We supply order-picking systems to warehouses and need a low mobile robot that drives under a storage rack, lifts it and carries it to a picker.
It must work with the racks, charging docks and traffic software that our customers already have.

1. Carry racks of up to 600 kg, 1,000 mm square, with the centre of gravity up to 1,000 mm above the floor. Racks are loaded evenly.
2. Drive under a rack whose underside is 330 mm above the floor, between legs 800 mm apart.
3. Locate the rack by four round sockets in its flat underside, 90 mm wide and 15 mm deep, at the corners of a 494 x 263 mm rectangle about its centre.
4. Raise the rack's feet at least 25 mm; the full lift takes at most 3 s.
5. Turn the rack a quarter turn within 4 s, without limit on turns. The robot itself turns on the spot within a 1,050 mm circle.
6. Travel at 1.3 m/s laden and stop from full speed within 1 m.
7. Keep its grip on indoor concrete with 2 mm steps and 5 mm hollows. Goods may drip on it.
8. Find its way by code labels on the floor and check the label under each rack.
9. Run 8 hours on a charge at 48 V, drawing 130 W on average. The dock has two contacts, one above the other, 21 mm apart and centred 79 mm above the floor.
10. Share the floor with people, to ISO 3691-4, with a stop button at each end.
11. Weigh under 200 kg, and survive an 80 kg person sitting on one corner.
12. Let one person change the battery from outside; it weighs under 15 kg.
13. We need 500 a year, at a middle price: cost matters, but not ahead of uptime.

The designer's answer:

I size everything for 800 kg: a 600 kg rack and a robot at its 200 kg limit. The height is harder. Under a rack at 330 mm I need ground clearance, chassis, lift, turning bearing and table, and the lift must then close the gap before it raises anything.

**Grip on a floor that is not flat**

Two driven wheels on one line, 600 mm apart, let the robot turn on the spot, with casters at the four corners. Six wheels on a rigid frame fail at the first hollow, because a driven wheel hangs free. Springs over the driven wheels fail too. To grip laden they must press with about 3,100 N, yet an empty 200 kg robot weighs 1,960 N, so they would lift it off its casters.

So a welded rocker on each side joins the drive wheel to the rear caster. The pivot lies 143 mm behind the wheel and 187 mm ahead of the caster's swivel. The wheels then carry about 40 percent of whatever the robot weighs: 0.4 x 800 x 9.81 = 3,140 N, or 1,880 N of grip at a friction of 0.6. A 5 mm hollow swings the rocker about 1.2° against the body; rubber buffers allow 2.2° each way.

The wheels are 200 mm, with a TPU tyre moulded on to an aluminium hub. A 750 W servo through a 20:1 reducer gives 45 N m, so two wheels push with 2 x 45 / 0.1 = 900 N. At 860°/s they run at 1.5 m/s. The front casters need about 930 N at a 2 mm step, which lies within the 2,000 N peak and the grip. Each reducer's own bearings take 8 kN radially, against 1.6 kN.

Stopping is closer. The spring brakes hold 3.2 N m each: 2 x 3.2 x 20 / 0.1 = 1,280 N, or 1.6 m/s² at 800 kg. With the rack's centre at 1,000 mm, load moves to the front casters, and I estimate that the tyres slip at about 1.7 m/s². A stronger brake would only skid.

**A 60 mm lift in a low body**

A scissor is the obvious lift. With 400 mm arms closed to 100 mm, the arms lie at 14.5° and the screw must pull 6.5 / tan 14.5° = 25 kN. It also fills the middle, where a camera must look up at the rack. I choose three 20 x 5 ball screws on a 400 mm circle, with the middle open. One toothed belt under the lift beds turns them together, which keeps the plate level without three synchronised motors.

Rack and moving parts need about 6.5 kN. At a stop the rack pushes forward with 600 x 1.6 = 960 N, high up, and the front screw then carries about 4.7 kN; it is rated at 15.2 kN. The other two stay loaded. Three 25 mm hardened posts in ball bushes take the side force: 350 N each on a 134 mm lever gives 31 MPa.

A 400 W servo through 10:1 runs the screws at up to 300 rpm, and I limit the lift to 24 mm/s. The drive is held to 9.4 kN at peak, about 260 N in the belt, close to the roughly 270 N that a 15 mm belt may carry; its maker must confirm that figure.

The wear plates stand at 300 mm and rise to 360 mm, so a rack at 330 mm leaves the floor by 30 mm. Four cones, 13 mm high with 40 mm tops, catch the 90 mm sockets from 25 mm off centre.

**Turning the rack without wires**

If robot and rack turned as one, a 1,000 mm rack would sweep 1.41 m at every corner. A turntable lets the rack keep its heading. It stands on a crossed roller bearing, 160 x 295 x 35 mm, whose outer ring carries a 120-tooth gear. A full rack has 600 x (1² + 1²) / 12 = 100 kg m², so 100 N m gives 1 rad/s². The 200 W servo delivers 150 N m through a 50:1 reducer and a 6:1 gear pair, which leaves 50 N m for friction. The pinion sees 25 N m rated and 38 N m at peak; its reducer takes 50 N m. Nothing on the disc is wired, so it turns without end.

**Frame and skin at 500 a year**

The chassis is S355, welded from mostly laser-cut plate: a 6 mm base plate, two side beams that wall off the wheels, and two ribbed beds 15 mm thick. Welding pulls plates out of line, so the seats of all screws and posts are machined in one set-up afterwards. A cast frame would need patterns and much the same machining.

The covers are 3 mm ABS, thermoformed and routed. Injection moulds for a shell nearly 900 mm long don't pay at this volume; in the skin only the small polycarbonate lamp lenses are injection moulded. Forming asks for walls that lean 1° and for round corners. The trays and the lift motor's bracket are bent sheet. Ball screws, reducers, bearings, casters, drives and battery are bought.

**Power, eyes and wiring**

A 48 V, 24 Ah lithium iron phosphate pack holds 1,152 Wh, which is 8.9 hours at 130 W. It slides out through a magnetic door at the rear after two screws. Two copper strips at the dock's height feed it through a contactor and an ideal diode, which lets no current back, so they are dead to the touch off the dock.

Two cameras stand back to back on the centre line and read floor and rack. Polarisers over their ring lights, crossed with filters on the lenses, put out the LEDs' reflection in the glass. A laser scanner looks forward 193 mm above the floor. A sloping lid roofs the drives under the gap round the turntable.

The harness is tied to two rails above the belt. Free loops follow the rockers and the lift plate.

**Building and servicing it**

Guide posts and belt go in before the three screw units, the lift motor and the rockers. The lift plate is set down on three stop sleeves faced to one length, which level it. Each screw is turned until its nut sleeve meets the plate, and only then are the taper bushes in the pulleys locked, through openings in the base plate. Trays, covers, shell and disc follow. With disc and shell off, a wheel comes off sideways on eight screws.

**Verdicts**

- Rack load: the worst screw carries 4.7 of its 15.2 kN. The stress in beds and rockers, and the front casters' load in a stop, must still be worked out.
- Fit under the rack: met, 313 mm high over the cones and 704 mm wide over the bumpers.
- Sockets: met, cones 86 mm wide and 13 mm high at 494 x 263 mm.
- Lift: met, 30 mm of rack travel; 60 / 24 = 2.5 s.
- Quarter turn: met by calculation, 2.8 s. Turning circle: met, 945 mm.
- Speed: met, 1.5 m/s.
- Stopping: 1.5² / (2 x 1.6) = 0.70 m plus reaction time; to be tested, since the grip margin is small.
- Steps: met by calculation, 930 N against 1,880 N of grip. Hollows: the rockers have the travel, but with one wheel low it carries less than its share and a front caster can lift, so grip there is to be tested. Drips: to be tested.
- Label reading: to be tested.
- Eight hours: to be tested; at 130 W it takes 90 percent of a new pack, so one that has lost over a tenth falls short: the pack must grow, or the buyer agree to replace it by then. Dock contacts: met, 21 mm apart and centred 79 mm up.
- ISO 3691-4: not met before both changes below; then to be tested, with the belt cut under a full rack, both at rest and in mid-lift, and the turn tried from every side, also from behind a rack leg. Stop buttons: met, one at each end.
- Mass: estimated at 160 kg, to be weighed.
- Person on a corner: the steel post under it sees 65 MPa, against a yield of 355 MPa; the base plate that carries the post and the ABS deck are to be tested.
- Battery: met, 11.5 kg.
- Price: not costed. Uptime: not shown before the lives of belt, bearings and tyres are worked out.
- Traffic software: open; the robot has Wi-Fi, but the buyer must first name the interface.

Two weak spots of the model that follows must go before release. The lift's brake holds through the belt, so a broken belt lets the rack down: each screw needs its own spring brake, and room for it, and the brakes must shut at once even if the belt breaks in mid-lift. And the one scanner looks forward, while a turning rack sweeps a 1.41 m circle among people: further scanners must look out all round between the rack's moving legs, far enough beyond that circle for the turn to stop before anyone reaches it.

Others stay open. The slim bumpers have only about 2.5 mm of overtravel and nothing looks astern yet, so the robot travels forward and backs only on to its dock, at 0.04 m/s. That leaves switch, controller and brakes about 50 ms to act; if they need longer, the bumpers must be thicker. Racks with a higher centre than 1,000 mm need gentler stops. If the supply fails, the empty robot skids on its spring brakes; if it swerves in tests, they must close more gently.

design.py (build123d, millimetres) builds the pieces and their assembly, and ends with product, the parts list, where each made piece names the folder of its shop programs. Part 1 of 5:

FILE: design.py
"""Shelf-lifting warehouse robot, 600 kg. X runs across it, +Y forward, the origin lies on the floor under the turntable."""

import functools
import math

from build123d import *


# ---- Body in plan: flat sides, round corners, slightly bowed ends
HALF_W, HALF_L = 350, 447
CORNER_R, END_R = 230, 1000
CORNER_X = HALF_W - CORNER_R
CORNER_Y = HALF_L - END_R + math.sqrt((END_R - CORNER_R) ** 2 - CORNER_X**2)
CLEARANCE = 25  # floor to underside
DRAFT = 1  # lean of the walls
WALL = 3  # formed ABS covers
COVER_INSET = WALL + 0.5  # the end covers lie under the shell
SEAM = 1
EDGE_BREAK, MOUTH_BREAK = 0.5, 0.3  # chamfers on plates that a hand meets: their cut edges, and the mouths of their threads

# ---- Top shell
DECK_Z, DECK_R, DECK_HOLE = 294, 372, 664
CREASE_Z, CREASE_ROUND, SHOULDER_CROWN = 251, 7.5, 2.5
CREASE_RADII = [420, 421, 424, 428, 436, 458, 466, 458, 447, 443]  # every 10 degrees, from the side to the end
BROW_Z, BROW_R = 232, 60  # the arch over each end cover
ARCH_FOOT_Y, ARCH_FOOT_Z, ARCH_TOP_Y = 279, 51, 339
DIMPLE_ROUNDS = (4.5, 7)  # floor and rim, soft enough for the hot sheet
SIDE_Y = 222  # the flat side reaches down to the underside this far each way
SHELL_SCREW_X, SHELL_SCREW_Y, SHELL_SEAT_Z, DIMPLE_D, SHELL_HOLE = 195, 398, 253, 19, 7

# ---- End covers. At a corner, u runs along the pocket's floor toward the middle of the end, and w outward from the corner's centre.
COVER_TOP_Z, COVER_END_Y = 241, 212
POCKET_ANGLE, POCKET_FLOOR = 35, 196
POCKET = (-71, 56, 118, 178)  # floor: u from, u to, z from, z to
POCKET_FLARE = (20, 38, 14, 12)  # lean of those four walls
POCKET_R, RIM_R = 8, 5
CONTROL_Z, STOP_U, BUTTON_US = 150, 29, (-55, -18)
STOP_HOLE, BUTTON_HOLE = 22.3, 16.2  # IEC 60947-5-1, D22 and D16
SWITCH_POCKET, SWITCH_FLOOR, SWITCH_CUT = (-31, -3, 63, 84), 218, (19.4, 13.1, 1.1)  # cut-out of a 21 x 15 snap-in rocker switch
SWITCH_PANEL, SWITCH_REBATE, SWITCH_RELIEFS = 2, (22, 16), (18, 11.7)  # it snaps into 0.8 to 2.5 of panel: a rebate under its rim thins the wall, and four reliefs clear its corners
LAMP_OUTLINE = [(-76, 203, 3), (-54, 226, 30), (76, 226, 3), (54, 191, 20), (-10, 194, 0), (-58, 197, 20)]  # u, z, corner radius
LENS_LAP, LENS_FLANGE, LENS_GAP = 3, 1.5, 0.3
LAMP_BOARD, LAMP_BOARD_W, LAMP_Z, LAMP_POSTS = (110, 20), 200, 210, 90
DOOR_W, DOOR_Z0, DOOR_Z1, DOOR_BEVEL = 348, 114, 262, 11
GRIP_SLOT, GRIP_Z, GRIP_DEEP, GRIP_R, GRIP_SLOPE = (72, 6), 231, 18, 34, 40
MAGNET_X, MAGNET_ZS = 164, (135, 215)
CONTACT_WINDOW, CONTACT_Z = (112, 46), 79
SCANNER_SLOT, SCANNER_Z = (320, 40), 206  # in the front cover
SILL_W, SILL_Y, SILL_NOTCH = 308, 387, 47  # the slot's floor reaches back round the scanner's head
SONAR_Z, SONAR_D, SONAR_HOLE = 135, 12, 12.5
COVER_SCREW_X, COVER_SCREW_ANGLE, COVER_SCREW_Z = 62, 11, 46
BUMPER_H, BUMPER_T, BUMPER_NOTCH_X, BUMPER_NOTCH, BUMPER_RECESS = 16, 6, 30, (12, 9), (124, 2.5)
BUMPER_R, BUMPER_WALL, BUMPER_FOOT = 2.4, 1.2, 5  # hollow, so that it folds on to the switch strip; bonded by its foot and its upper lip
EDGE_STRIP, EDGE_Z, EDGE_END_Y, EDGE_LEAD_ANGLE, LEAD_HOLE = 4, 37.5, 226, 6.5, 4  # the switch strip runs inside the bumper, above its notches

# ---- Turntable disc
DISC_D, DISC_T, DISC_Z, DISC_HOLE = 656, 10, 286, 208
DISC_PCD, DISC_SINK = 270, (16, 5)
WEAR_T, WEAR_R0, WEAR_R1, WEAR_ARC = 4, 215, 326, 108
WEAR_SCREW_R, WEAR_SCREW_ANGLE, WEAR_SINK = 255, 50, 9.6  # the heads lie under the face that carries the shelf
CONE_R, CONE_ANGLE, CONE_D, CONE_TOP, CONE_H, CONE_RIM = 280, 28, 86, 40, 13, 4
TABLE_ANGLE = -45
GUARD_D, GUARD_H, GUARD_HOLE, GUARD_PCD, GUARD_ANGLES = 654, 59, 560, 594, (-42, 0, 42, 138, 180, 222)  # skirt, flush with the disc so that its rim traps no finger
DIFFUSER_D, DIFFUSER_HOLE, DIFFUSER_T = 220, 60, 3
CAMERA_WINDOW, FLOOR_WINDOW = (70, 2), (100, 3)

# ---- Welded chassis: two side beams carry the lift's two beds, and wall the wheels off from the mechanism
BASE_T, BASE_INSET = 6, 7
BASE_Z = CLEARANCE + BASE_T
RIB_T, CROSS_TOP, REAR_CROSS_TOP = 6, 102, 78  # the battery's leads pass 10 above the rear one
BEAM_X, BEAM_END, BEAM_TOP, BEAM_LOW = 240, -262, 200, 126  # inner face; the low end passes under the turning motor
BEAM_ARCH, BEAM_ARCH_Z = 128, 108  # the wheel drive swings in it
LIFTING_EYE, LIFTING_EYES = 22, ((-104, 174), (92, 174))
FRONT_Y, CROSS_Y = 258, -252  # inner faces of the two cross members
BED_Z, BED_T, BED_CUT, SEAT_RIM = 57, 15, 1, 2  # the six seats are faced, bored and dowelled in one set-up after welding
BED_TOP = BED_Z + BED_T
SEAT_Z = BED_TOP - BED_CUT
BED_RIB_YS, BED_RIB_TOP = (-166, 133), 135
REAR_BED = [(BEAM_X, CROSS_Y, 0), (BEAM_X, -66, 0), (220, -45, 10), (128, -45, 20), (90, -146, 15)]
FRONT_BED = [(BEAM_X, FRONT_Y, 0), (BEAM_X, 66, 0), (226, 50, 10), (150, 50, 20), (128, 118, 15)]
BED_WINDOW, BED_WINDOW_SPOT = (124, 80), (-150, 192)
CLAMP_HOLE, REAR_CLAMPS, FRONT_CLAMPS = 9, ((75, -185), (215, -195)), ((26, 246), (222, 246), (140, 105))  # the chassis is held by these on the machine
CASTER_RIB_X, CASTER_RIB_END, SHELF_END = 128, 405, 380
TAB = (20, 20)
WHEEL_WELL = [(244, 50, 5), (270, 88, 10), (HALF_W, 88, 0)]  # open to the side, where the wheel comes off
CASTER_WELL, CAMERA_WELL = 130, 90
PULLEY_WELL, PULLEY_COVER, PULLEY_COVER_PCD = 82, (108, 2), 96  # each pulley runs over an opening, through which its bush is tightened
SHELL_POST_XS, SHELL_POST_ARM, SHELL_POST_HAUNCH = (158, 172), (203, 12), 18  # the upright's two edges; the arm's end and depth
BACKING_ZS, BACKING_US, BACKING_W, BACKING_GAP = (122, 172), (12, 54), 10, 1.5  # two fingers behind each stop button's panel take a kick
SIDE_TAB_X, SIDE_TAB_Y, SIDE_BUFFER = 339, 113, (10, 8, 4, 5)  # before and behind each wheel; its rubber stop: diameter, height, stud, its length
SHELL_RAIL, SHELL_RAIL_ZS = (400, 2, 336), (58, 85)  # length, thickness, inner edge; heights of flange and top
TONGUE_W, TONGUE_ZS, TONGUE_FLARE = 24, (35, 42), 4
SHEET_T, SHEET_BEND = 3, 3

# ---- Running gear
TRACK, WHEEL_D, WHEEL_W, RIM_D, TYRE_CROWN = 600, 200, 50, 185, 1
AXLE_Z = WHEEL_D / 2
HUB_WEB, HUB_BORE = (1, 14), 165  # the web's faces, from the wheel's middle outward
RIM_GROOVE, RIM_GROOVE_PITCH = (6, 1.5), 24  # they hold the tyre sideways
RIM_KEY, RIM_KEYS = (8, 3), 18  # radial holes, which the tyre fills: they carry the torque beside the bond
ARM_X, ARM_T, ARM_BOSS, ARM_EYE, ARM_NOSE, ARM_TAIL = 255, 15, 66, 36, (132, 22), -345
PIVOT_BLOCK, ROCK = 40, 2.2
PIVOT_Y = BED_RIB_YS[0] + (RIB_T + PIVOT_BLOCK) / 2  # nearer the wheel than the caster: the tyres carry two fifths of the laden robot, and grip as hard as the brakes hold
PIVOT_X, PIVOT_Z = 250, BED_TOP + PIVOT_BLOCK / 2  # face of the pin's collar
TUBE_D, TUBE_L, BUSH = 40, 66, (25, 28, 21.5, 35, 1.5)  # flanged dry bush: bore, outside, length, flange, flange thickness
BUSH_CHAMFER = BUSH[4]  # at both mouths of the tube: it clears the bend under the bush's flange, ISO 3547
END_PLAY = 0.15  # at each end; it comes from the turned lengths of pin and tube alone
PIN_D, PIN_PLAY, PIN_L, PIN_THREAD = BUSH[0], 0.03, TUBE_L + 2 * (BUSH[4] + END_PLAY), 20
KEEPER = (BUSH[3], 6)
BUFFER_H, BUFFER_Y = 12, 120  # one under the rocker's nose and one over it
BUFFER = (20, BUFFER_H, 6, BASE_T)
BUFFER_GAP = (BUFFER_Y - PIVOT_Y) * math.tan(math.radians(ROCK))
NOSE_Z = BASE_Z + BUFFER_H + BUFFER_GAP
STOP_LUG, STOP_LUG_Z = (30, 32), NOSE_Z + ARM_NOSE[1] + BUFFER_GAP + BUFFER_H
CASTER_X, CASTER_Y, CASTER_H, CASTER_PLATE, CASTER_PCD, PAD_T = 200, 330, 85, 100, 84, 12
CASTER_WHEEL, CASTER_TRAIL = 63, 22
REDUCER_PILOT, REDUCER_FLANGE, REDUCER_PCD, REDUCER_BACK = 90, (122, 8), 108, 50
OUTPUT_D, OUTPUT_PCD, OUTPUT_Z = 63, 50, 49  # hole circle of ISO 9409-1-50
BIG_SERVO = (80, 70, 90, 19, 35, 150, 6)  # square, pilot, bolt circle, shaft, its length, body length, screw
SMALL_SERVO = (60, 50, 70, 14, 30, 135, 5)
SHORT_SERVO = (60, 50, 70, 14, 30, 110, 5)
DIAGONALS, EIGHT = (45, 135, 225, 315), [22.5 + 45 * k for k in range(8)]

# ---- Lift
STROKE, OVERRUN, LEAD = 60, 2, 5
SCREW_CIRCLE, SCREW_ANGLES, SCREW_D, SCREW_TOP = 400, (90, 210, 330), 20, 280
PEDESTAL, PEDESTAL_BOLTS, DOWEL = (104, 46, 26), (88, 26), (6, 35)
PEDESTAL_R, THRUST_SHOULDER, CAP_THREAD, NUT_SPACER = 10, 30, 14, (22, 4)
PEDESTAL_TOP = SEAT_Z + PEDESTAL[2]
PULLEY_WAY, PULLEY_SHIFT, MOTOR_WAY = 70, 10, 82  # each unit goes down through its bed with its pulley on, and is slid into the belt
THRUST_BEARING, CAP_PLAY = (15, 35, 11), 0.1  # 7202, back to back: the lock nut preloads the pair, and the cap only keeps it in
BEARING_TOP = PEDESTAL_TOP - CAP_PLAY
CAP, CAP_BOLTS, CAP_HOLE = (66, 44, 6), (50, 28), 28
NUT_Z, NUT_D, NUT_L, NUT_FLANGE, NUT_PCD, NUT_ANGLES = 167, 36, 41, (58, 44, 10), 47, (0, 45, 135, 180, 225, 315)  # DIN 69051
SLEEVE_SPIGOT, SLEEVE_ANGLES, SLEEVE_THREADS = 32, (0, 100, 260), (14, 16)
PULLEY_TEETH, PULLEY_FACE, PULLEY_HUB = 40, 22, (36, 8)
PULLEY_Z = (BASE_Z + BED_Z - PULLEY_FACE) / 2
TAPER_BUSH, BUSH_SCREW = (12, 38, 35), (6.35, 12.7, 1.27)  # taper bush 1108: bore, large and small end; its grub screws, 1/4 BSW x 1/2
BELT_PITCH, BELT_TEETH, BELT_W = 5, 260, 15  # HTD 1300-5M-15
PULLEY_R = PULLEY_TEETH * BELT_PITCH / (2 * math.pi)
LIFT_MOTOR_X = 115
BRACKET_T, BRACKET_SIZE, BRACKET_BOLTS, TENSION = 4, (110, 86, 22), (90, 44), 8
BRACKET_TOP, JACK_Z, JACK_L = BED_TOP + BRACKET_T, 87, 25  # a jack screw in the front rib draws the belt tight
GEARHEAD_L, GEARHEAD_PILOT, GEARHEAD_PCD = 70, 40, 52
POST_D, POST_CIRCLE, POST_ANGLES = 25, 420, (25, 155, 270)
SOCKET, SOCKET_PCD, SOCKET_SPIGOT = (64, 8, 38, 40), 51, (30, 3)  # flange, its height, hub, its height
POST_PLAY = 0.02  # h6 shafting in an H7 bore; a screw draws it on to the socket's floor
GUIDE = (40, 59, 62, 8, 51)  # flanged ball bush: outside, length, flange, its height, bolt circle
GUIDE_RING = (40.4, 64, 6)  # tapped, so that the bush is tightened from above once it has found its post
PLATE_Z, PLATE_T, SEAT_D, SEAT_H, SPIGOT_H, PLATE_HOLE = 215, 18, 210, 2, 3, 146
SPIGOT_PLAY = 0.04
POST_TOP = PLATE_Z + STROKE + OVERRUN
POST_FOOT = SEAT_Z + SOCKET[1]
STOP_CAP, POST_SINK, POST_THREAD, STOP_SLEEVE = (38, 6), 14, 15, (40, 6)
PLATE_OUTLINE = [(232, 130, 40), (127, 137, 11), (65, 175, 11), (38, 236, 25), (-36, 236, 20), (-48, 216, 11), (-165, 216, 20), (-232, 112, 40),
                 (-232, 60, 40), (-205, -125, 30), (-30, -246, 34), (30, -246, 34), (205, -125, 30), (232, 60, 40)]
LIMIT_Z, LIMIT_Y, FLAG_T, FLAG_X, FLAG_Y, FLAG_BOLT_XS = 70, -112, 2, -22, -132, (-8, 6)
FLAG_W, FLAG_TAB, LIMIT_SLOT = 16, 12, 4
LIMIT_ZS = (LIMIT_Z, LIMIT_Z + FLAG_TAB + STROKE)  # at each end of the stroke, the leading edge of the flag's tab reaches a switch
HEIGHT_SPOT = (-84, LIMIT_Z + FLAG_TAB / 2)  # the safety switch sees the tab only while the lift is down
SENSOR_L, SAFE_SENSOR_L, SENSOR_GAP, SENSOR_HOLE, SENSOR_RIM = 50, 65, 2, 12.5, 15  # flush switches only, IEC 60947-5-2: steel and a second switch stand close beside them

# ---- Turning drive
SLEW = (160, 295, 35, 184, 227.5)  # crossed roller bearing: bore, outside, width, inner bolt circle, rollers' circle
SLEW_Z = PLATE_Z + PLATE_T + SEAT_H
TWELVE = [15 + 30 * k for k in range(12)]
MODULE, GEAR_TEETH, PINION_TEETH, BACKLASH = 3, 120, 20, 0.12
GEAR_Z, GEAR_FACE, GEAR_SEAT, GEAR_SPIGOT, GEAR_SPIGOT_H = 256, 22, 320, 240, 2
DISC_RECESS = (GEAR_SPIGOT + 0.1, GEAR_SPIGOT_H + 0.2)
PINION_ANGLE, PINION_Z, PINION_HUB, PINION_FACE, PINION_BORE, PINION_KEYWAY = 120, 250, (36, 5), 24, 16, (5, 2.3)
END_WASHER = (22, 3.5)  # countersunk shaft-end washer, which clamps the pinion on its shoulder
ANGLE_D, ANGLE_PILOT, ANGLE_PCD, ANGLE_SHAFT, ANGLE_DROP, ANGLE_REACH = 70, (52, 5), 62, 28, 75, 55  # right-angle gearbox, round frame 70
MOUNT_T, MOUNT_SPAN, MOUNT_YS, MOUNT_SLOT = 15, 92, (4, 24), 3  # its mounting plate: all four screws lie outside the ring gear, in slots that set the backlash
MOUNT_RECESS = 9  # the gearbox stands so far up in it, and has the teeth near the middle of its shaft
HOME_R, HOME_ANGLE, HOME_HOLE = 162, 300, (16, 8)

# ---- Cameras, trays and electrics
BRIDGE_PLATE, BRIDGE_PILLAR, BRIDGE_SPOTS = (60, 130, 12), 120, ((0, -57), (-18, 57), (18, 57))  # it lifts out between the rails and through the lift plate
BRIDGE_TOP = BASE_Z + BRIDGE_PILLAR + SHEET_T
CAMERA_BOLTS, RING_LIGHT, RING_HOLE, RING_BOLTS, RING_POST = (40, 16), (60, 80, 5), 30, 48, 60
LENS_D, LENS_Z, FILTER_THREAD, FILTER_H = 28, 59, (25.5, 0.5, 2), 9  # filter thread M25.5 x 0.5
POLARISER, POLARISER_T, POLARISER_ROOM = (60, 60, 5), 3, 54  # crossed with the lens's filter, it puts out the LEDs' image in the glass
BOARD_T = 1.6
TRAY_Z, TRAY_W, TRAY_LOW = 111, 307, 150  # underside, between the walls' middles, height of the low walls
PILLAR_X, PILLAR_YS = 105, (280, 368)
SHELF_PILLAR_X, SHELF_PILLAR_H, SHELF_PILLAR_THREAD = 136, TRAY_Z - CASTER_H - PAD_T, 10  # the electronics tray stands on the caster shelves, its screws beside the row of drives
MAST_Y, MAST_TOP = (388, 408), 228
BATTERY_TRAY_Y, TRAY_LIP_Z, TRAY_TAB_X, LOCK_X, LOCK_Z, LOCK_H, LOCK_EDGE = 252, 162, 170, 166, 175, 26, 7.5
FUSE_WINDOW, FUSE_WINDOW_Y = (170, 118), -325  # fuse and contactors are reached through it once the battery is out
BATTERY, BATTERY_RUNNER, BATTERY_NOSE, BATTERY_GRIP = (302, 161, 104), 4, (30, 17, 14), (92, 18, 56)  # the pocket leaves 32 behind the handle
SOCKET_X, SOCKET_Z, SOCKET_BOLTS, POLE_PITCH, SOCKET_MOUTH = -80, 140, 54, 18, (36, 20)
FRONT_TRAY_Y, BAFFLE_TOP, BAFFLE_SADDLE_Z = (268, 378), 254, 205
LID_W, LID_T, LID_Y, LID_ZS, LID_LIP, LID_SCREW = 330, 2, 274, (216.5, 220), 12, (100, 246)  # it falls toward its lip, and drains past the tray's sides
GROMMET, GROMMET_X = (20, 15, 25, 2), 50  # hole, bore, flange, its thickness: the scanner's plug passes through it
DRIVE, DRIVE_BOLTS, RACK_ROWS, COMB_PITCH = (30, 80, 85), 92, (25, 45, 65), 40
DRIVE_X, DRIVE_PITCH = -114, 31  # the first drive, and the pitch of the bus plugs that are sold with the drives
DRIVE_XS = [DRIVE_X + k * DRIVE_PITCH for k in range(4)]
RELAY, RELAY_X, RACK_Y = (45, 80, 85), 18, 324
MOTION_BOARD, MOTION_X, MOTION_BOLTS, BOARD_POST = (108, 88), 96, (98, 78), 10
PLUG_ROW, PLUG_PITCH, PLUG_SIDE, RING_PLUG, LAMP_PLUG = 36, 13, 48, (0, 34), (-20, -4)  # sockets on the boards
MOTION_PLUGS = {
    **{name: ((k - 3) * PLUG_PITCH, -PLUG_ROW) for k, name in enumerate(("safety", "sonar", "dock", "home", "upper limit", "lower limit"))},
    **{name: ((k - 3) * PLUG_PITCH, PLUG_ROW) for k, name in enumerate(("lamp 4", "lamp 3", "lamp 2", "lamp 1", "upper ring", "lower ring"))},
    **{name: (PLUG_SIDE, (k - 1) * PLUG_PITCH) for k, name in enumerate(("battery", "computer", "drives"))},
    "supply": (-PLUG_SIDE, 0),
}
SCANNER_FOOT_Z, SCANNER_BODY, SCANNER_BOLTS = 143, 36, (36, 20)  # it scans 193 above the floor, under the 200 of ISO 3691-4
SCANNER_W, SCANNER_Y = 50, FRONT_TRAY_Y[1] + SHEET_BEND + SHEET_T
COMPUTER, COMPUTER_BOLTS = (150, 90, 45), (166, 60)
CONTACTOR_XS, DIODE_X, CONTACTOR_Y, CONTACTOR_BOLTS = (-60, 0), 60, -300, 54
FUSE_Y, FUSE_BOLTS, BRANCH_SPOT, BRANCH_BOLTS, CHARGE_SPOT = -365, 80, (-70, -381), 48, (70, -374)
POWER_CLIP, CLIP_POST_H, CLIP_POST_YS, PLUS_X = (6.4, 10, 1.2, 11.5), 55, (-268, -334), -92  # they hold the battery's leads clear of the steel
CONVERTER, CONVERTER_X, CONVERTER_Y, CONVERTER_BOLTS = (70, 70, 32), 135, -210, 84
SPEAKER_SPOT, SPEAKER_HOLE, SPEAKER_BOLTS, ANTENNA_SPOT = (300, 184), 35, 62, (236, 278)
CHOPPER, CHOPPER_SPOT, CHOPPER_BOLTS = (50, 80, 45), (-305, 176), 92

# ---- Harness rails, which carry the wiring over the belt and between the motors
RAIL, RAIL_T, RAIL_X, RAIL_Y, RAIL_Z = (25, 492, 38), 2, 34, 8, 152
RAIL_WALL, RAIL_NOTCH, RAIL_BOLT_X, RAIL_BOLTS = 430, (6, 112), 12, 476  # the notch clears the wheel motor's plug
TIE, TIE_HEAD, TIE_YS = (4.8, 1.3), (8, 5.6, 7.9), (-134, -70, 70, 134)
LEAD_POST, LEAD_POST_H, LEAD_CLIP = (-70, 240), 120, (14, 15, 1, 15)  # holds the turning motor's leads at mid-stroke; P-clip: bore, width, band, reach
SADDLE, SADDLE_BASE, WING_SADDLE = (14, 10), (19, 1.5), (286, 240)

# ---- Charging contacts
STRIP, STRIP_PITCH, STRIP_BOLTS, STRIP_SINK = (84, 15, 4), 21, 66, 9
BLOCK, BLOCK_POCKET, BLOCK_BOLTS = (150, 54, 13.5), (110, 44, 7.5), 132
BLOCK_R, BLOCK_SINK = 5, (10, 7.5)
TERMINAL_D, TERMINAL_HOLE = 7, 7.2  # brass sleeves carry the current and the screws' force through the block
CONTACT_PLATE_Y, TERMINAL_WINDOW = -422, (84, 40)

# ---- Standard screws: head diameter, head height, key
CAP_HEADS = {3: (5.5, 3, 2.5), 4: (7, 4, 3), 5: (8.5, 5, 4), 6: (10, 6, 5), 8: (13, 8, 6), 10: (16, 10, 8)}  # ISO 4762
BUTTON_HEADS = {3: (5.7, 1.65, 2), 4: (7.6, 2.2, 2.5), 5: (9.5, 2.75, 3), 6: (10.5, 3.3, 4), 8: (14, 4.4, 5)}  # ISO 7380
SUNK_HEADS = {4: (8.96, 2.48, 2.5), 5: (11.2, 3.1, 3), 6: (13.44, 3.72, 4), 8: (17.92, 4.96, 5)}  # ISO 10642
PITCHES = {3: 0.5, 4: 0.7, 5: 0.8, 6: 1, 8: 1.25, 10: 1.5}
PASS = {3: 3.4, 4: 4.5, 5: 5.5, 6: 6.6, 8: 9, 10: 11}  # clearance holes, ISO 273
CLINCH = {4: (5.4, 7.9), 5: (6.4, 8.7)}  # self-clinching nuts: shank, body
WASHER = (6.4, 12, 1.6)  # ISO 7089 M6
DRILL_POINT = math.tan(math.radians(90 - 118 / 2))

LOW = (Align.CENTER, Align.CENTER, Align.MIN)
HIGH = (Align.CENTER, Align.CENTER, Align.MAX)


# ================================================================ Drawing aids
def polar(r, angle):
    return r * math.cos(math.radians(angle)), r * math.sin(math.radians(angle))


def circle_of(d, angles):
    return [polar(d / 2, a) for a in angles]


def corners_of(x, y):
    return [(sx * x / 2, sy * y / 2) for sx in (-1, 1) for sy in (-1, 1)]


def rounded(corners):
    """A sketch through (x, y, corner radius)."""
    with BuildSketch(mode=Mode.PRIVATE) as outline:
        points = [c[:2] for c in corners]
        area = sum(a[0] * b[1] - a[1] * b[0] for a, b in zip(points, points[1:] + points[:1]))
        Polygon(*(points if area > 0 else points[::-1]), align=None)
        for x, y, radius in corners:
            if radius:
                fillet(outline.vertices().sort_by_distance((x, y))[0], radius)
    return outline.sketch


def turned(profile):
    """A solid about Z from its half section (radius, z)."""
    with BuildPart(mode=Mode.PRIVATE) as solid:
        with BuildSketch(Plane.XZ):
            Polygon(*profile, align=None)
        revolve(axis=Axis.Z)
    return solid.part


def bent(points, thickness, radius):
    """The section of a bent sheet along its centre line."""
    with BuildSketch(mode=Mode.PRIVATE) as section:
        with BuildLine():
            FilletPolyline(*points, radius=radius + thickness / 2)
        trace(line_width=thickness)
    return section.sketch


def holes(d, spots):
    """Cuts round holes in the sketch that is being drawn."""
    with Locations(list(spots)):
        Circle(d / 2, mode=Mode.SUBTRACT)


def gear_outline(teeth):
    """Involute teeth of 20 degrees, one of them on +X."""
    pitch_r = MODULE * teeth / 2
    base_r, root_r, tip_r = pitch_r * math.cos(math.radians(20)), pitch_r - 1.25 * MODULE, pitch_r + MODULE
    involute = lambda r: math.sqrt(max((r / base_r) ** 2 - 1, 0)) - math.acos(min(base_r / r, 1))
    half = lambda r: math.degrees((math.pi * MODULE / 2 - BACKLASH) / (2 * pitch_r) + involute(pitch_r) - involute(r))
    start_r = max(base_r, root_r)
    flank_r, step, edges = (start_r, (start_r + tip_r) / 2, tip_r), 360 / teeth, []
    for a in (k * step for k in range(teeth)):
        for s in (-1, 1):
            edges.append(Edge.make_three_point_arc(*(polar(r, a + s * half(r)) for r in flank_r)))
            if start_r > root_r:
                edges.append(Edge.make_line(polar(root_r, a + s * half(root_r)), polar(start_r, a + s * half(root_r))))
        edges.append(Edge.make_three_point_arc(*(polar(tip_r, a + s * half(tip_r)) for s in (-1, 0, 1))))
        edges.append(Edge.make_three_point_arc(*(polar(root_r, b) for b in (a + half(root_r), a + step / 2, a + step - half(root_r)))))
    return Face(Wire(edges))


# ================================================================ Where the units stand
SIDES = (-1, 1)  # left, right
FLIP = Rot(180, 0, 0)
ENDS = [Rot(0, 0, 0), Rot(0, 0, 180)]  # rear, front
SCREW_SPOTS = circle_of(SCREW_CIRCLE, SCREW_ANGLES)
PINION_SPOT = polar(MODULE * (GEAR_TEETH + PINION_TEETH) / 2, PINION_ANGLE)


def lift_motor_spot():
    """Where the lift motor draws the belt tight: on an ellipse about the two screws beside it."""
    a, _, b = SCREW_SPOTS
    reach = BELT_PITCH * (BELT_TEETH - PULLEY_TEETH) - 2 * math.dist(a, b)
    y = SCREW_CIRCLE / 2
    for _ in range(40):
        y -= math.dist(a, (LIFT_MOTOR_X, y)) + math.dist(b, (LIFT_MOTOR_X, y)) - reach
    return LIFT_MOTOR_X, y


LIFT_MOTOR_SPOT = lift_motor_spot()
LIFT_MOTOR_ANGLE = math.degrees(math.atan2(LIFT_MOTOR_SPOT[1], LIFT_MOTOR_SPOT[0]))
NUTS = [Pos(*p) * Rot(0, 0, a) for p, a in zip(SCREW_SPOTS, SCREW_ANGLES)]
PEDESTALS = [place * Rot(0, 0, 90) for place in NUTS]
POST_SPOTS = circle_of(POST_CIRCLE, POST_ANGLES)
POSTS = [Pos(*p) * Rot(0, 0, a) for p, a in zip(POST_SPOTS, POST_ANGLES)]
BRACKET = Pos(*LIFT_MOTOR_SPOT)
GEARHEAD = Pos(*LIFT_MOTOR_SPOT, BRACKET_TOP) * Rot(0, 0, LIFT_MOTOR_ANGLE + 90) * FLIP
LIFT_MOTOR = GEARHEAD * Pos(0, 0, -GEARHEAD_L)
ANGLE_GEAR = Pos(*PINION_SPOT, PLATE_Z + PLATE_T + MOUNT_RECESS) * Rot(0, 0, 180)
ANGLE_INPUT = Plane((ANGLE_REACH, 0, -ANGLE_DROP), x_dir=(0, 0, -1), z_dir=(-1, 0, 0)).location
TURN_MOTOR = ANGLE_GEAR * ANGLE_INPUT
PINION = Pos(*PINION_SPOT, PINION_Z) * Rot(0, 0, PINION_ANGLE + 180 / PINION_TEETH)
AXLES = [Plane((s * ARM_X, 0, AXLE_Z), x_dir=(0, s, 0), z_dir=(s, 0, 0)).location for s in SIDES]
WHEEL_MOTORS = [axle * Pos(0, 0, -REDUCER_BACK) for axle in AXLES]
WHEELS = [axle * Pos(0, 0, TRACK / 2 - ARM_X) for axle in AXLES]
PIVOTS = [Plane((s * PIVOT_X, PIVOT_Y, PIVOT_Z), x_dir=(0, s, 0), z_dir=(s, 0, 0)).location for s in SIDES]
CASTERS = [Pos(s * CASTER_X, y) for y in (-CASTER_Y, CASTER_Y) for s in SIDES]  # rear pair, front pair
TABLE = Rot(0, 0, TABLE_ANGLE)
BUFFER_SPOTS = [(s * (ARM_X + ARM_T / 2), BUFFER_Y) for s in SIDES]
PILLAR_SPOTS = [(s * PILLAR_X, -y) for y in PILLAR_YS for s in SIDES]
SHELF_PILLAR_SPOTS = [(s * SHELF_PILLAR_X, y) for y in PILLAR_YS for s in SIDES]
CONTACTOR_SPOTS = [(x, CONTACTOR_Y) for x in (*CONTACTOR_XS, DIODE_X)] + [CHARGE_SPOT]
CLIP_POSTS = [(PLUS_X - s * POWER_CLIP[3], y) for s, y in zip(SIDES, CLIP_POST_YS)]
PULLEY_WELLS = [Pos(*spot) for spot in (*SCREW_SPOTS, LIFT_MOTOR_SPOT)]
PULLEY_COVER_SPOTS = circle_of(PULLEY_COVER_PCD, SCREW_ANGLES)
SWITCH_SPOTS = [(LIMIT_Y, z) for z in LIMIT_ZS] + [HEIGHT_SPOT]  # seen from the side
FLAG_SPOTS = [(x, FLAG_Y) for x in FLAG_BOLT_XS]
LID_SPOTS = [(s * LID_SCREW[0], LID_SCREW[1]) for s in SIDES]
CONVERTER_SPOTS = [(s * CONVERTER_X, CONVERTER_Y) for s in SIDES]
CONTACTS = Plane((0, CONTACT_PLATE_Y, CONTACT_Z), x_dir=(1, 0, 0), z_dir=(0, -1, 0)).location
TRAY_TOP = TRAY_Z + SHEET_T
RAILS = [Pos(0, RAIL_Y, RAIL_Z) * end * Pos(RAIL_X, 0) for end in ENDS]  # right, left
MOUNT_SPOTS = [(s * MOUNT_SPAN / 2, y) for s in SIDES for y in MOUNT_YS]


def on(frames, spots=((0, 0),), z=0, turn=Rot()):
    """The places of a pattern in each frame."""
    return [frame * Pos(*spot, z) * turn for frame in frames for spot in spots]


def both_sides(half):
    """An outline (x, y, corner radius) from its right half."""
    return half + [(-x, y, r) for x, y, r in half[::-1]]


def seen_from_above(places):
    return [(place.position.X, place.position.Y) for place in places]


def pairs(centres, dx, dy):
    return [(x + s * dx / 2, y + s * dy / 2) for x, y in centres for s in SIDES]


def rail_pillar_spots():
    return seen_from_above(on(RAILS, pairs([(RAIL_BOLT_X, 0)], 0, RAIL_BOLTS)))


def belt_path():
    """For each pulley, anticlockwise: its centre, the direction in which the belt meets it, its wrap, and the belt's length so far."""
    centres = [*SCREW_SPOTS, LIFT_MOTOR_SPOT]
    heading = lambda a, b: math.degrees(math.atan2(b[1] - a[1], b[0] - a[0]))
    path, length = [], 0
    for before, centre, after in zip(centres[-1:] + centres[:-1], centres, centres[1:] + centres[:1]):
        wrap = (heading(centre, after) - heading(before, centre)) % 360
        path.append((centre, heading(before, centre) - 90, wrap, length))
        length += PULLEY_R * math.radians(wrap) + math.dist(centre, after)
    return path


def pulley_places():
    """Each pulley turned so that its grooves take the belt's teeth."""
    return [Pos(*centre) * Rot(0, 0, meets - math.degrees(length / PULLEY_R) % (360 / PULLEY_TEETH)) for centre, meets, _, length in belt_path()]


PULLEYS = pulley_places()


# ================================================================ The skin
def lean(z):
    return (z - CLEARANCE) * math.tan(math.radians(DRAFT))


def plan(inset):
    """The body's outline, drawn in by inset."""
    blend = 90 - math.degrees(math.asin(CORNER_X / (END_R - CORNER_R)))

    def corner(angle, sx, sy):
        x, y = polar(CORNER_R - inset, angle)
        return sx * (CORNER_X + x), sy * (CORNER_Y + y)

    with BuildSketch() as outline:
        with BuildLine():
            for s in (1, -1):
                Line(corner(0, s, -s), corner(0, s, s))
                ThreePointArc(corner(0, s, s), corner(40, s, s), corner(blend, s, s))
                ThreePointArc(corner(blend, s, s), (0, s * (HALF_L - inset)), corner(blend, -s, s))
                ThreePointArc(corner(blend, -s, s), corner(40, -s, s), corner(0, -s, s))
        make_face()
    return outline.sketch


@functools.cache
def drum(inset, z0, z1):
    """The body's leaning wall as a solid."""
    with BuildPart() as solid:
        with BuildSketch(Plane.XY.offset(z0)):
            add(plan(inset + lean(z0)))
        extrude(amount=z1 - z0, taper=DRAFT)
    return solid.part


def shoulder(wall):
    """The crowned slope from the round deck down to the crease; with a wall, its underside."""
    radii = (CREASE_RADII[:-1] + CREASE_RADII[:0:-1]) * 2
    rings = []
    for f in (-0.2, 0.5, 1.3):
        z = DECK_Z + f * (CREASE_Z - DECK_Z) + 4 * f * (1 - f) * SHOULDER_CROWN
        fall = DECK_Z - CREASE_Z - 4 * (1 - 2 * f) * SHOULDER_CROWN
        inward = lambda r: wall * math.tan(math.atan2(fall, r - DECK_R) / 2)
        points = [(*polar(DECK_R + f * (r - DECK_R) - inward(r), 10 * k), z - wall) for k, r in enumerate(radii)]
        rings.append(Wire([Edge.make_spline(points, periodic=True, parameters=list(range(len(points) + 1)))]))
    return Solid.make_loft(rings)


def dimple(wall):
    with BuildPart() as pin:
        Cone(DIMPLE_D / 2 + 0.96 * wall, DIMPLE_D / 2 + 0.96 * wall + 2, 24, align=LOW)
        fillet(pin.edges().filter_by(GeomType.CIRCLE).sort_by(Axis.Z)[0], DIMPLE_ROUNDS[0] + wall)
    return pin.part


@functools.cache
def shell_form(wall, z0):
    """The top shell before trimming, as a solid: its outside, or with a wall the room in it."""
    with BuildPart() as form:
        add(drum(wall, z0, DECK_Z - wall))
        with BuildPart(mode=Mode.SUBTRACT):
            with Locations((0, 0, CREASE_Z - 10 - wall)):
                Box(4 * HALF_W, 3 * HALF_L, 100, align=LOW)
            add(shoulder(wall), mode=Mode.SUBTRACT)
        fillet([e for e in form.edges() if e.bounding_box().min.Z > BROW_Z], CREASE_ROUND - wall)
        with Locations((0, 0, SHELL_SEAT_Z - wall)), GridLocations(2 * SHELL_SCREW_X, 2 * SHELL_SCREW_Y, 2, 2):
            add(dimple(wall), mode=Mode.SUBTRACT)
        fillet([e for e in form.edges(Select.LAST) if e.center().Z > SHELL_SEAT_Z - wall + 2 and e.length > DIMPLE_D and e.geom_type == GeomType.BSPLINE], DIMPLE_ROUNDS[1] - wall)
    return form.part


def arch():
    """What is trimmed off one end of the shell, seen from the side."""
    return rounded([(SIDE_Y, 0, 0), (HALF_L + 20, 0, 0), (HALF_L + 20, BROW_Z, 0), (ARCH_TOP_Y, BROW_Z, BROW_R), (ARCH_FOOT_Y, ARCH_FOOT_Z, 0), (SIDE_Y, ARCH_FOOT_Z, 5)])


def door_notch():
    """The bite out of the shell's rear edge that the door's top fills, seen from above."""
    with BuildSketch() as notch:
        with Locations((0, -HALF_L)):
            Rectangle(DOOR_W + 2 * SEAM, 120)
        with Locations((0, END_R - HALF_L)):
            Circle(END_R - COVER_INSET - lean(DOOR_Z1) - DOOR_BEVEL - 5 * SEAM, mode=Mode.SUBTRACT)
        fillet(notch.vertices().sort_by(Axis.Y)[-2:], 4)
    return notch.sketch


def make_top_shell():
    with BuildPart() as shell:
        add(shell_form(0, CLEARANCE))
        add(shell_form(WALL, CLEARANCE - 5), mode=Mode.SUBTRACT)
        with BuildSketch(Plane.YZ):
            add(arch())
            mirror(about=Plane.YZ)
        extrude(amount=HALF_W + 10, both=True, mode=Mode.SUBTRACT)
        with BuildSketch(Plane.XY.offset(BROW_Z - 5)):
            Circle(DECK_HOLE / 2)
            add(door_notch())
            with GridLocations(2 * SHELL_SCREW_X, 2 * SHELL_SCREW_Y, 2, 2):
                Circle(SHELL_HOLE / 2)
        extrude(amount=DECK_Z, mode=Mode.SUBTRACT)
    return shell.part


def make_shell_rail():
    """An angle that is bonded inside the shell's right side and stiffens its lower edge; its two tongues drop behind tabs on the base plate."""
    (length, t, edge), (knee, top), (tip, tongue) = SHELL_RAIL, SHELL_RAIL_ZS, TONGUE_ZS
    wall = lambda z: (HALF_W - WALL - lean(z) - 0.1 - t / 2, z)  # on a film of adhesive
    behind = SIDE_TAB_X - RIB_T - t / 2
    with BuildPart() as rail:
        with BuildSketch(Plane.XZ):
            add(bent([wall(top), wall(knee), (edge, knee)], t, t))
        extrude(amount=length / 2, both=True)
        with BuildSketch(*[Plane.XZ.offset(s * SIDE_TAB_Y) for s in SIDES]):
            add(bent([(edge, knee), (behind, knee), (behind, tongue), (behind - TONGUE_FLARE, tip)], t, t))
        extrude(amount=TONGUE_W / 2, both=True)
    return rail.part


def corner_plane(side):
    """At a rear corner, side -1 on the left: its normal is the corner pocket's, its Y is up."""
    out = polar(1, -90 + side * POCKET_ANGLE)
    return Plane((side * CORNER_X, -CORNER_Y, 0), x_dir=(-out[1], out[0], 0), z_dir=(*out, 0))


def pocket(floor, w, radius, wall):
    """A flared pocket in the left rear corner, as a solid; with a wall, its back."""
    u0, u1, z0, z1 = floor
    with BuildPart() as solid:
        for rise in (-wall, 45):
            left, right, low, high = (rise * math.tan(math.radians(a)) + wall / math.cos(math.radians(a)) for a in POCKET_FLARE)
            with BuildSketch(corner_plane(-1).offset(w + rise)):
                with Locations(((u0 - left + u1 + right) / 2, (z0 - low + z1 + high) / 2)):
                    RectangleRounded(u1 - u0 + left + right, z1 - z0 + low + high, radius + wall)
        loft(ruled=True)
        fillet(solid.faces().sort_by(Axis(corner_plane(-1).origin, corner_plane(-1).z_dir))[0].edges(), 2 + wall)
    return solid.part


@functools.cache
def cover_form(wall, with_switch, z0=CLEARANCE, z1=COVER_TOP_Z):
    """An end cover before trimming, as a solid at the rear: its outside, or with a wall the room in it."""
    with BuildPart() as form:
        add(drum(COVER_INSET + wall, z0, z1))
        recess = pocket(POCKET, POCKET_FLOOR, POCKET_R, wall)
        add([recess, recess.mirror(Plane.YZ)], mode=Mode.SUBTRACT)
        walls = [f for f in form.faces() if f.geom_type == GeomType.CONE and f.inner_wires()]
        fillet([e for f in walls for loop in f.inner_wires() for e in loop.edges()], RIM_R - wall)
        if with_switch:
            add(pocket(SWITCH_POCKET, SWITCH_FLOOR, 3, wall).mirror(Plane.YZ), mode=Mode.SUBTRACT)
    return form.part


def lamp_outline(side, grow=0):
    """The lamp's window on a corner's plane."""
    with BuildSketch() as outline:
        add(rounded([(-side * u, z, r) for u, z, r in LAMP_OUTLINE][::side]))
        if grow:
            offset(amount=grow)
    return outline.sketch


def on_end(x, z, inset):
    """On the bowed rear end, inset under the shell's skin: its normal points outward."""
    r = END_R - inset - lean(z)
    out = Vector(x, -math.sqrt(r * r - x * x), 0)
    return Plane(out + (0, END_R - HALF_L, z), x_dir=(-out.Y, out.X, 0), z_dir=out + (0, 0, r * math.tan(math.radians(DRAFT))))


def on_corner(side, angle, z, inset):
    """The same on a rear corner, angle past the end of the flat side."""
    r = CORNER_R - inset - lean(z)
    out = Vector(side * polar(r, angle)[0], -polar(r, angle)[1], 0)
    return Plane(out + (side * CORNER_X, -CORNER_Y, z), x_dir=(-out.Y, out.X, 0), z_dir=out + (0, 0, r * math.tan(math.radians(DRAFT))))


def cover_screw_planes():
    return [on_end(s * COVER_SCREW_X, COVER_SCREW_Z, COVER_INSET) for s in (-1, 1)] + [on_corner(s, COVER_SCREW_ANGLE, COVER_SCREW_Z, COVER_INSET) for s in (-1, 1)]


def bumper_lead_plane():
    return on_corner(1, EDGE_LEAD_ANGLE, EDGE_Z, COVER_INSET)


def end_cover(with_switch):
    """What the two end covers share: pockets, lamp windows, and holes for the controls, four screws and the bumper's lead."""
    with BuildPart() as cover:
        add(cover_form(0, with_switch))
        add(cover_form(WALL, with_switch, CLEARANCE - 5, COVER_TOP_Z + 5), mode=Mode.SUBTRACT)
        split(bisect_by=Plane.XZ.offset(COVER_END_Y))
        for side in (-1, 1):
            with BuildSketch(corner_plane(side).offset(POCKET_FLOOR + 5)):
                add(lamp_outline(side))
            extrude(amount=40, mode=Mode.SUBTRACT)
        with BuildSketch(corner_plane(-1).offset(POCKET_FLOOR)):
            with Locations((STOP_U, CONTROL_Z)):
                Circle(STOP_HOLE / 2)
            with Locations([(u, CONTROL_Z) for u in BUTTON_US]):
                Circle(BUTTON_HOLE / 2)
        extrude(amount=WALL + 1, both=True, mode=Mode.SUBTRACT)
        with Locations(cover_screw_planes()):
            Cylinder(PASS[5] / 2, 4 * WALL, mode=Mode.SUBTRACT)
        with Locations(bumper_lead_plane()):
            Cylinder(LEAD_HOLE / 2, 4 * WALL, mode=Mode.SUBTRACT)
    return cover.part


def switch_plane():
    """The rebate's floor, on which the main switch's rim lies."""
    u0, u1, z0, z1 = SWITCH_POCKET
    return Plane(corner_plane(1).location * Pos(-(u0 + u1) / 2, (z0 + z1) / 2, SWITCH_FLOOR - WALL + SWITCH_PANEL))


def switch_rebate():
    with BuildSketch() as rebate:
        RectangleRounded(*SWITCH_REBATE, SWITCH_CUT[2])
    return rebate.sketch


def switch_cut_out():
    with BuildSketch() as cut_out:
        Rectangle(*SWITCH_CUT[:2])
        with GridLocations(*SWITCH_RELIEFS, 2, 2):
            Circle(SWITCH_CUT[2])
    return cut_out.sketch


def rear_windows():
    """Seen from behind: for the door and for the charging contacts."""
    with BuildSketch() as windows:
        with Locations((0, DOOR_Z0 - SEAM)):
            RectangleRounded(DOOR_W + 2 * SEAM, DOOR_Z1 - DOOR_Z0, 4, align=(Align.CENTER, Align.MIN))
        with Locations((0, CONTACT_Z)):
            RectangleRounded(*CONTACT_WINDOW, 4)
    return windows.sketch


def scanner_window():
    with BuildSketch() as window:
        with Locations((0, SCANNER_Z)):
            RectangleRounded(*SCANNER_SLOT, 5)
    return window.sketch


def make_rear_cover():
    with BuildPart() as cover:
        add(end_cover(True))
        with BuildSketch(Plane.XZ.offset(HALF_L - 40)):
            add(rear_windows())
        extrude(amount=50, mode=Mode.SUBTRACT)
        with BuildSketch(switch_plane()):
            add(switch_rebate())
        extrude(amount=WALL, mode=Mode.SUBTRACT)
        with BuildSketch(switch_plane()):
            add(switch_cut_out())
        extrude(amount=WALL + 1, both=True, mode=Mode.SUBTRACT)
    return cover.part


def make_front_cover():
    with BuildPart() as cover:
        add(end_cover(False))
        with BuildSketch(Plane.XZ.offset(HALF_L - 40)):
            add(scanner_window())
        extrude(amount=50, mode=Mode.SUBTRACT)
        with Locations(on_end(0, SONAR_Z, COVER_INSET)):
            Cylinder(SONAR_HOLE / 2, 4 * WALL, mode=Mode.SUBTRACT)
    return cover.part


def make_scanner_sill():
    """The floor of the scanner's slot, drawn at the rear like its cover."""
    top = SCANNER_Z - SCANNER_SLOT[1] / 2
    with BuildPart() as sill:
        with BuildSketch(Plane.XY.offset(top)):
            with Locations((0, -SILL_Y)):
                RectangleRounded(SILL_W, HALF_L, 5, align=(Align.CENTER, Align.MAX))
                SlotCenterToCenter(2 * (SCANNER_Y + SCANNER_W / 2 - SILL_Y), SILL_NOTCH, rotation=90, mode=Mode.SUBTRACT)
            add(plan(COVER_INSET + WALL + lean(top)), mode=Mode.INTERSECT)
        extrude(amount=-WALL)
    return sill.part


def grip(wall):
    """The door's finger scoop, as a solid; with a wall, its back."""
    top = GRIP_Z - 1
    with BuildPart() as scoop:
        with Locations(Pos(0, COVER_INSET + lean(top) + GRIP_DEEP - HALF_L, top) * Rot(-GRIP_SLOPE, 0, 0) * Pos(0, -GRIP_R, -10)):
            Cylinder(GRIP_R + wall, 90)
        split(bisect_by=Plane(Pos(0, -HALF_L, top + wall) * Rot(-4, 0, 0)), keep=Keep.BOTTOM)
        if wall:
            fillet(scoop.edges().filter_by(GeomType.ELLIPSE), wall)
    return scoop.part


@functools.cache
def door_form(wall, z0, z1):
    """The battery door before trimming, as a solid: its outside, or with a wall the room behind it."""
    face = lambda z: END_R - COVER_INSET - wall - lean(z)
    knee = CREASE_Z - 0.3 * wall  # the bevel draws a little thinner
    with BuildPart() as form:
        with BuildSketch(Plane((0, END_R - HALF_L, 0), x_dir=(*polar(1, -103), 0), z_dir=(*polar(1, -193), 0))):
            add(rounded([(END_R - 120, z0, 0), (face(z0), z0, 0), (face(knee), knee, 8 - wall), (face(knee) - (z1 - knee), z1, 0), (END_R - 120, z1, 0)]))
        revolve(axis=Axis((0, END_R - HALF_L, 0), (0, 0, 1)), revolution_arc=26)
        add(grip(wall), mode=Mode.SUBTRACT)
    return form.part


def door_outline():
    with BuildSketch() as outline:
        with Locations((0, DOOR_Z0)):
            Rectangle(DOOR_W, DOOR_Z1 - DOOR_Z0, align=(Align.CENTER, Align.MIN))
        fillet(vertices().group_by(Axis.Y)[0], 3)
        with Locations((0, GRIP_Z)):
            SlotOverall(*GRIP_SLOT, mode=Mode.SUBTRACT)
    return outline.sketch


def make_battery_door():
    with BuildPart() as door:
        add(door_form(0, DOOR_Z0 - 5, DOOR_Z1 + 5))
        add(door_form(WALL, DOOR_Z0 - 10, DOOR_Z1 + 10), mode=Mode.SUBTRACT)
        with BuildSketch(Plane.XZ.offset(HALF_L - 60)):
            add(door_outline())
        extrude(amount=70, mode=Mode.INTERSECT)
    return door.part


def corner_cone(inset):
    """A corner's wall as a solid, on the corner's plane."""
    with BuildPart() as cone:
        with Locations(Plane((0, CLEARANCE, 0), x_dir=(0, 0, -1), z_dir=(0, 1, 0))):
            Cone(CORNER_R - inset, CORNER_R - inset - lean(DECK_Z), DECK_Z - CLEARANCE, align=LOW)
    return cone.part

def lamp_lens(side):
    """A pane flush in the cover's window, a flange that is bonded behind it, and two posts for the lamp board."""
    with BuildPart() as lens:
        for grow, outside, inside in ((-LENS_GAP, 0, WALL), (LENS_LAP, WALL, WALL + LENS_FLANGE)):
            with BuildPart():
                extrude(lamp_outline(side, grow), CORNER_R, dir=(0, 0, 1))
                add(corner_cone(COVER_INSET + outside), mode=Mode.INTERSECT)
                add(corner_cone(COVER_INSET + inside), mode=Mode.SUBTRACT)
                if outside:
                    extrude(lamp_outline(side, -2), CORNER_R, dir=(0, 0, 1), mode=Mode.SUBTRACT)
        with BuildPart():
            with Locations((0, LAMP_Z, LAMP_BOARD_W)), GridLocations(LAMP_POSTS, 0, 2, 1):
                Cone(2.4, 3, 30, align=LOW)
                Cone(0.95, 0.85, 7, align=LOW, mode=Mode.SUBTRACT)
            add(corner_cone(COVER_INSET + 1), mode=Mode.INTERSECT)
    return lens.part


def make_left_lamp_lens():
    return lamp_lens(-1)


def make_right_lamp_lens():
    return lamp_lens(1)


def edge_band(outside, inside, height, end):
    """A band round the rear end at the switch strip's height."""
    with BuildPart() as band:
        add(drum(outside, EDGE_Z - height / 2, EDGE_Z + height / 2))
        add(drum(inside, CLEARANCE - 5, COVER_TOP_Z), mode=Mode.SUBTRACT)
        split(bisect_by=Plane.XZ.offset(end))
    return band.part


def bumper_form(wall):
    """The bumper as a solid that reaches into the body: its outside, or with a wall the room in it."""
    (notch, height), (recess, depth) = BUMPER_NOTCH, BUMPER_RECESS
    with BuildPart() as form:
        add(drum(COVER_INSET - BUMPER_T + wall, CLEARANCE + wall, CLEARANCE + BUMPER_H - wall))
        levels = form.edges().group_by(Axis.Z)
        fillet(levels[0] + levels[-1], BUMPER_R - wall)
        split(bisect_by=Plane.XZ.offset(SIDE_Y + SEAM + wall))
        with BuildSketch(Plane.XY.offset(CLEARANCE)):
            with Locations((0, -HALF_L)):
                Rectangle(recess + 2 * wall, 30)
                with Locations((0, END_R)):
                    Circle(END_R - COVER_INSET + BUMPER_T - depth - wall, mode=Mode.SUBTRACT)
                with GridLocations(2 * BUMPER_NOTCH_X, 0, 2, 1):
                    Rectangle(notch + 2 * wall, 30)
        extrude(amount=height + wall, mode=Mode.SUBTRACT)
        if wall:
            add(drum(COVER_INSET - 1, CLEARANCE, CLEARANCE + BUMPER_FOOT), mode=Mode.SUBTRACT)
            add(edge_band(COVER_INSET - BUMPER_T, COVER_INSET - EDGE_STRIP, 1.5, SIDE_Y), mode=Mode.SUBTRACT)  # this rib presses the switch strip
    return form.part


def make_bumper():
    with BuildPart() as bumper:
        add(bumper_form(0))
        add(drum(COVER_INSET, CLEARANCE - 5, COVER_TOP_Z), mode=Mode.SUBTRACT)
        add(bumper_form(BUMPER_WALL), mode=Mode.SUBTRACT)
    return bumper.part


def make_switch_strip():
    """Sold straight, and drawn as it is stuck round the cover."""
    return edge_band(COVER_INSET - EDGE_STRIP + 0.1, COVER_INSET, EDGE_STRIP - 0.2, EDGE_END_Y)


# ================================================================ Turntable disc
def cone_spots():
    return [polar(CONE_R, a) for a in (-CONE_ANGLE, CONE_ANGLE)]


def wear_screw_spots():
    return [polar(WEAR_SCREW_R, a) for a in (-WEAR_SCREW_ANGLE, WEAR_SCREW_ANGLE)]


def both_ways(spots):
    return [(s * x, s * y) for s in (1, -1) for x, y in spots]


def disc_threads():
    return {8: both_ways(cone_spots()), 4: both_ways(wear_screw_spots()) + circle_of(GUARD_PCD, GUARD_ANGLES)}


def make_turntable_disc():
    recess, depth = DISC_RECESS
    with BuildPart() as disc:
        Cylinder(DISC_D / 2, DISC_T, align=LOW)
        Hole(DISC_HOLE / 2)
        Cylinder(recess / 2, depth, align=LOW, mode=Mode.SUBTRACT)
        with Locations((0, 0, DISC_T)), PolarLocations(DISC_PCD / 2, 4):
            CounterBoreHole(PASS[8] / 2, DISC_SINK[0] / 2, DISC_SINK[1])
        under, floor, *_, over = disc.edges().filter_by(GeomType.CIRCLE).group_by(Axis.Z)
        chamfer([*over, *under.sort_by(SortBy.RADIUS)[-2:], floor.sort_by(SortBy.RADIUS)[0]], EDGE_BREAK)  # rim, eye, counterbores and the recess's lead-in
        for d, spots in disc_threads().items():
            with Locations((0, 0, DISC_T)), Locations(spots):
                CounterSinkHole(d / 2, d / 2 + MOUTH_BREAK, counter_sink_angle=90)
    return disc.part


def make_wear_plate():
    with BuildPart() as plate:
        with BuildSketch():
            Circle(WEAR_R1)
            Circle(WEAR_R0, mode=Mode.SUBTRACT)
            Polygon((0, 0), polar(DISC_D, -WEAR_ARC / 2), polar(DISC_D, WEAR_ARC / 2), align=None, mode=Mode.INTERSECT)
            fillet(vertices(), 6)
            with Locations(cone_spots()):
                Circle(9 / 2, mode=Mode.SUBTRACT)
        extrude(amount=WEAR_T)
        chamfer(plate.faces().sort_by(Axis.Z)[-1].outer_wire().edges(), EDGE_BREAK)
        with Locations((0, 0, WEAR_T)), Locations(wear_screw_spots()):
            CounterSinkHole(PASS[4] / 2, WEAR_SINK / 2, counter_sink_angle=90)
    return plate.part


def cone_profile():
    return [(4.5, 0), (CONE_D / 2 - 0.5, 0), (CONE_D / 2, 0.5), (CONE_D / 2, CONE_RIM), (CONE_TOP / 2, CONE_H), (9, CONE_H), (4.5, CONE_H - 4.5)]


def make_locating_cone():
    return turned(cone_profile())


@functools.cache
def guard_form(wall, depth):
    """The turntable's skirt before trimming, hanging from z = 0."""
    with BuildPart() as form:
        with Locations((0, 0, -depth)):
            Cone(GUARD_D / 2 - wall + lean(CLEARANCE + depth), GUARD_D / 2 - wall + lean(CLEARANCE + wall), depth - wall, align=LOW)
        fillet(form.edges().sort_by(Axis.Z)[-1], 5 - wall)
    return form.part


def make_turntable_skirt():
    with BuildPart() as skirt:
        add(guard_form(0, GUARD_H))
        add(guard_form(WALL, GUARD_H + 5), mode=Mode.SUBTRACT)
        Hole(GUARD_HOLE / 2)
        with Locations(circle_of(GUARD_PCD, GUARD_ANGLES)):
            Hole(PASS[5] / 2, 2 * WALL)
    return skirt.part


def make_light_diffuser():
    with BuildPart() as diffuser:
        Cylinder(DIFFUSER_D / 2, DIFFUSER_T, align=LOW)
        Hole(DIFFUSER_HOLE / 2)
    return diffuser.part


# ================================================================ Welded chassis
def base_threads():
    """The base plate's tapped holes, by size."""
    return {
        6: PILLAR_SPOTS + BUFFER_SPOTS + list(BRIDGE_SPOTS),
        5: CLIP_POSTS + pairs(CONTACTOR_SPOTS, 0, CONTACTOR_BOLTS) + pairs([(0, FUSE_Y)], FUSE_BOLTS, 0),
        4: [(x, y + RACK_Y) for x, y in corners_of(*COMPUTER_BOLTS)] + wing_screw_spots() + pairs([BRANCH_SPOT], 0, BRANCH_BOLTS) + seen_from_above(on(PULLEY_WELLS, PULLEY_COVER_SPOTS)),
    }


def wing_screw_spots():
    return pairs([SPEAKER_SPOT], 0, SPEAKER_BOLTS) + pairs([CHOPPER_SPOT], 0, CHOPPER_BOLTS)


def base_outline():
    """What the laser cuts."""
    with BuildSketch() as outline:
        add(plan(BASE_INSET))
        with PolarLocations(0, 2):
            add(rounded(WHEEL_WELL + [(x, -y, r) for x, y, r in WHEEL_WELL[::-1]]), mode=Mode.SUBTRACT)
        holes(CASTER_WELL, seen_from_above(CASTERS))
        holes(CAMERA_WELL, [(0, 0)])
        holes(PULLEY_WELL, seen_from_above(PULLEY_WELLS))
        holes(SPEAKER_HOLE, [SPEAKER_SPOT])
    return outline.sketch
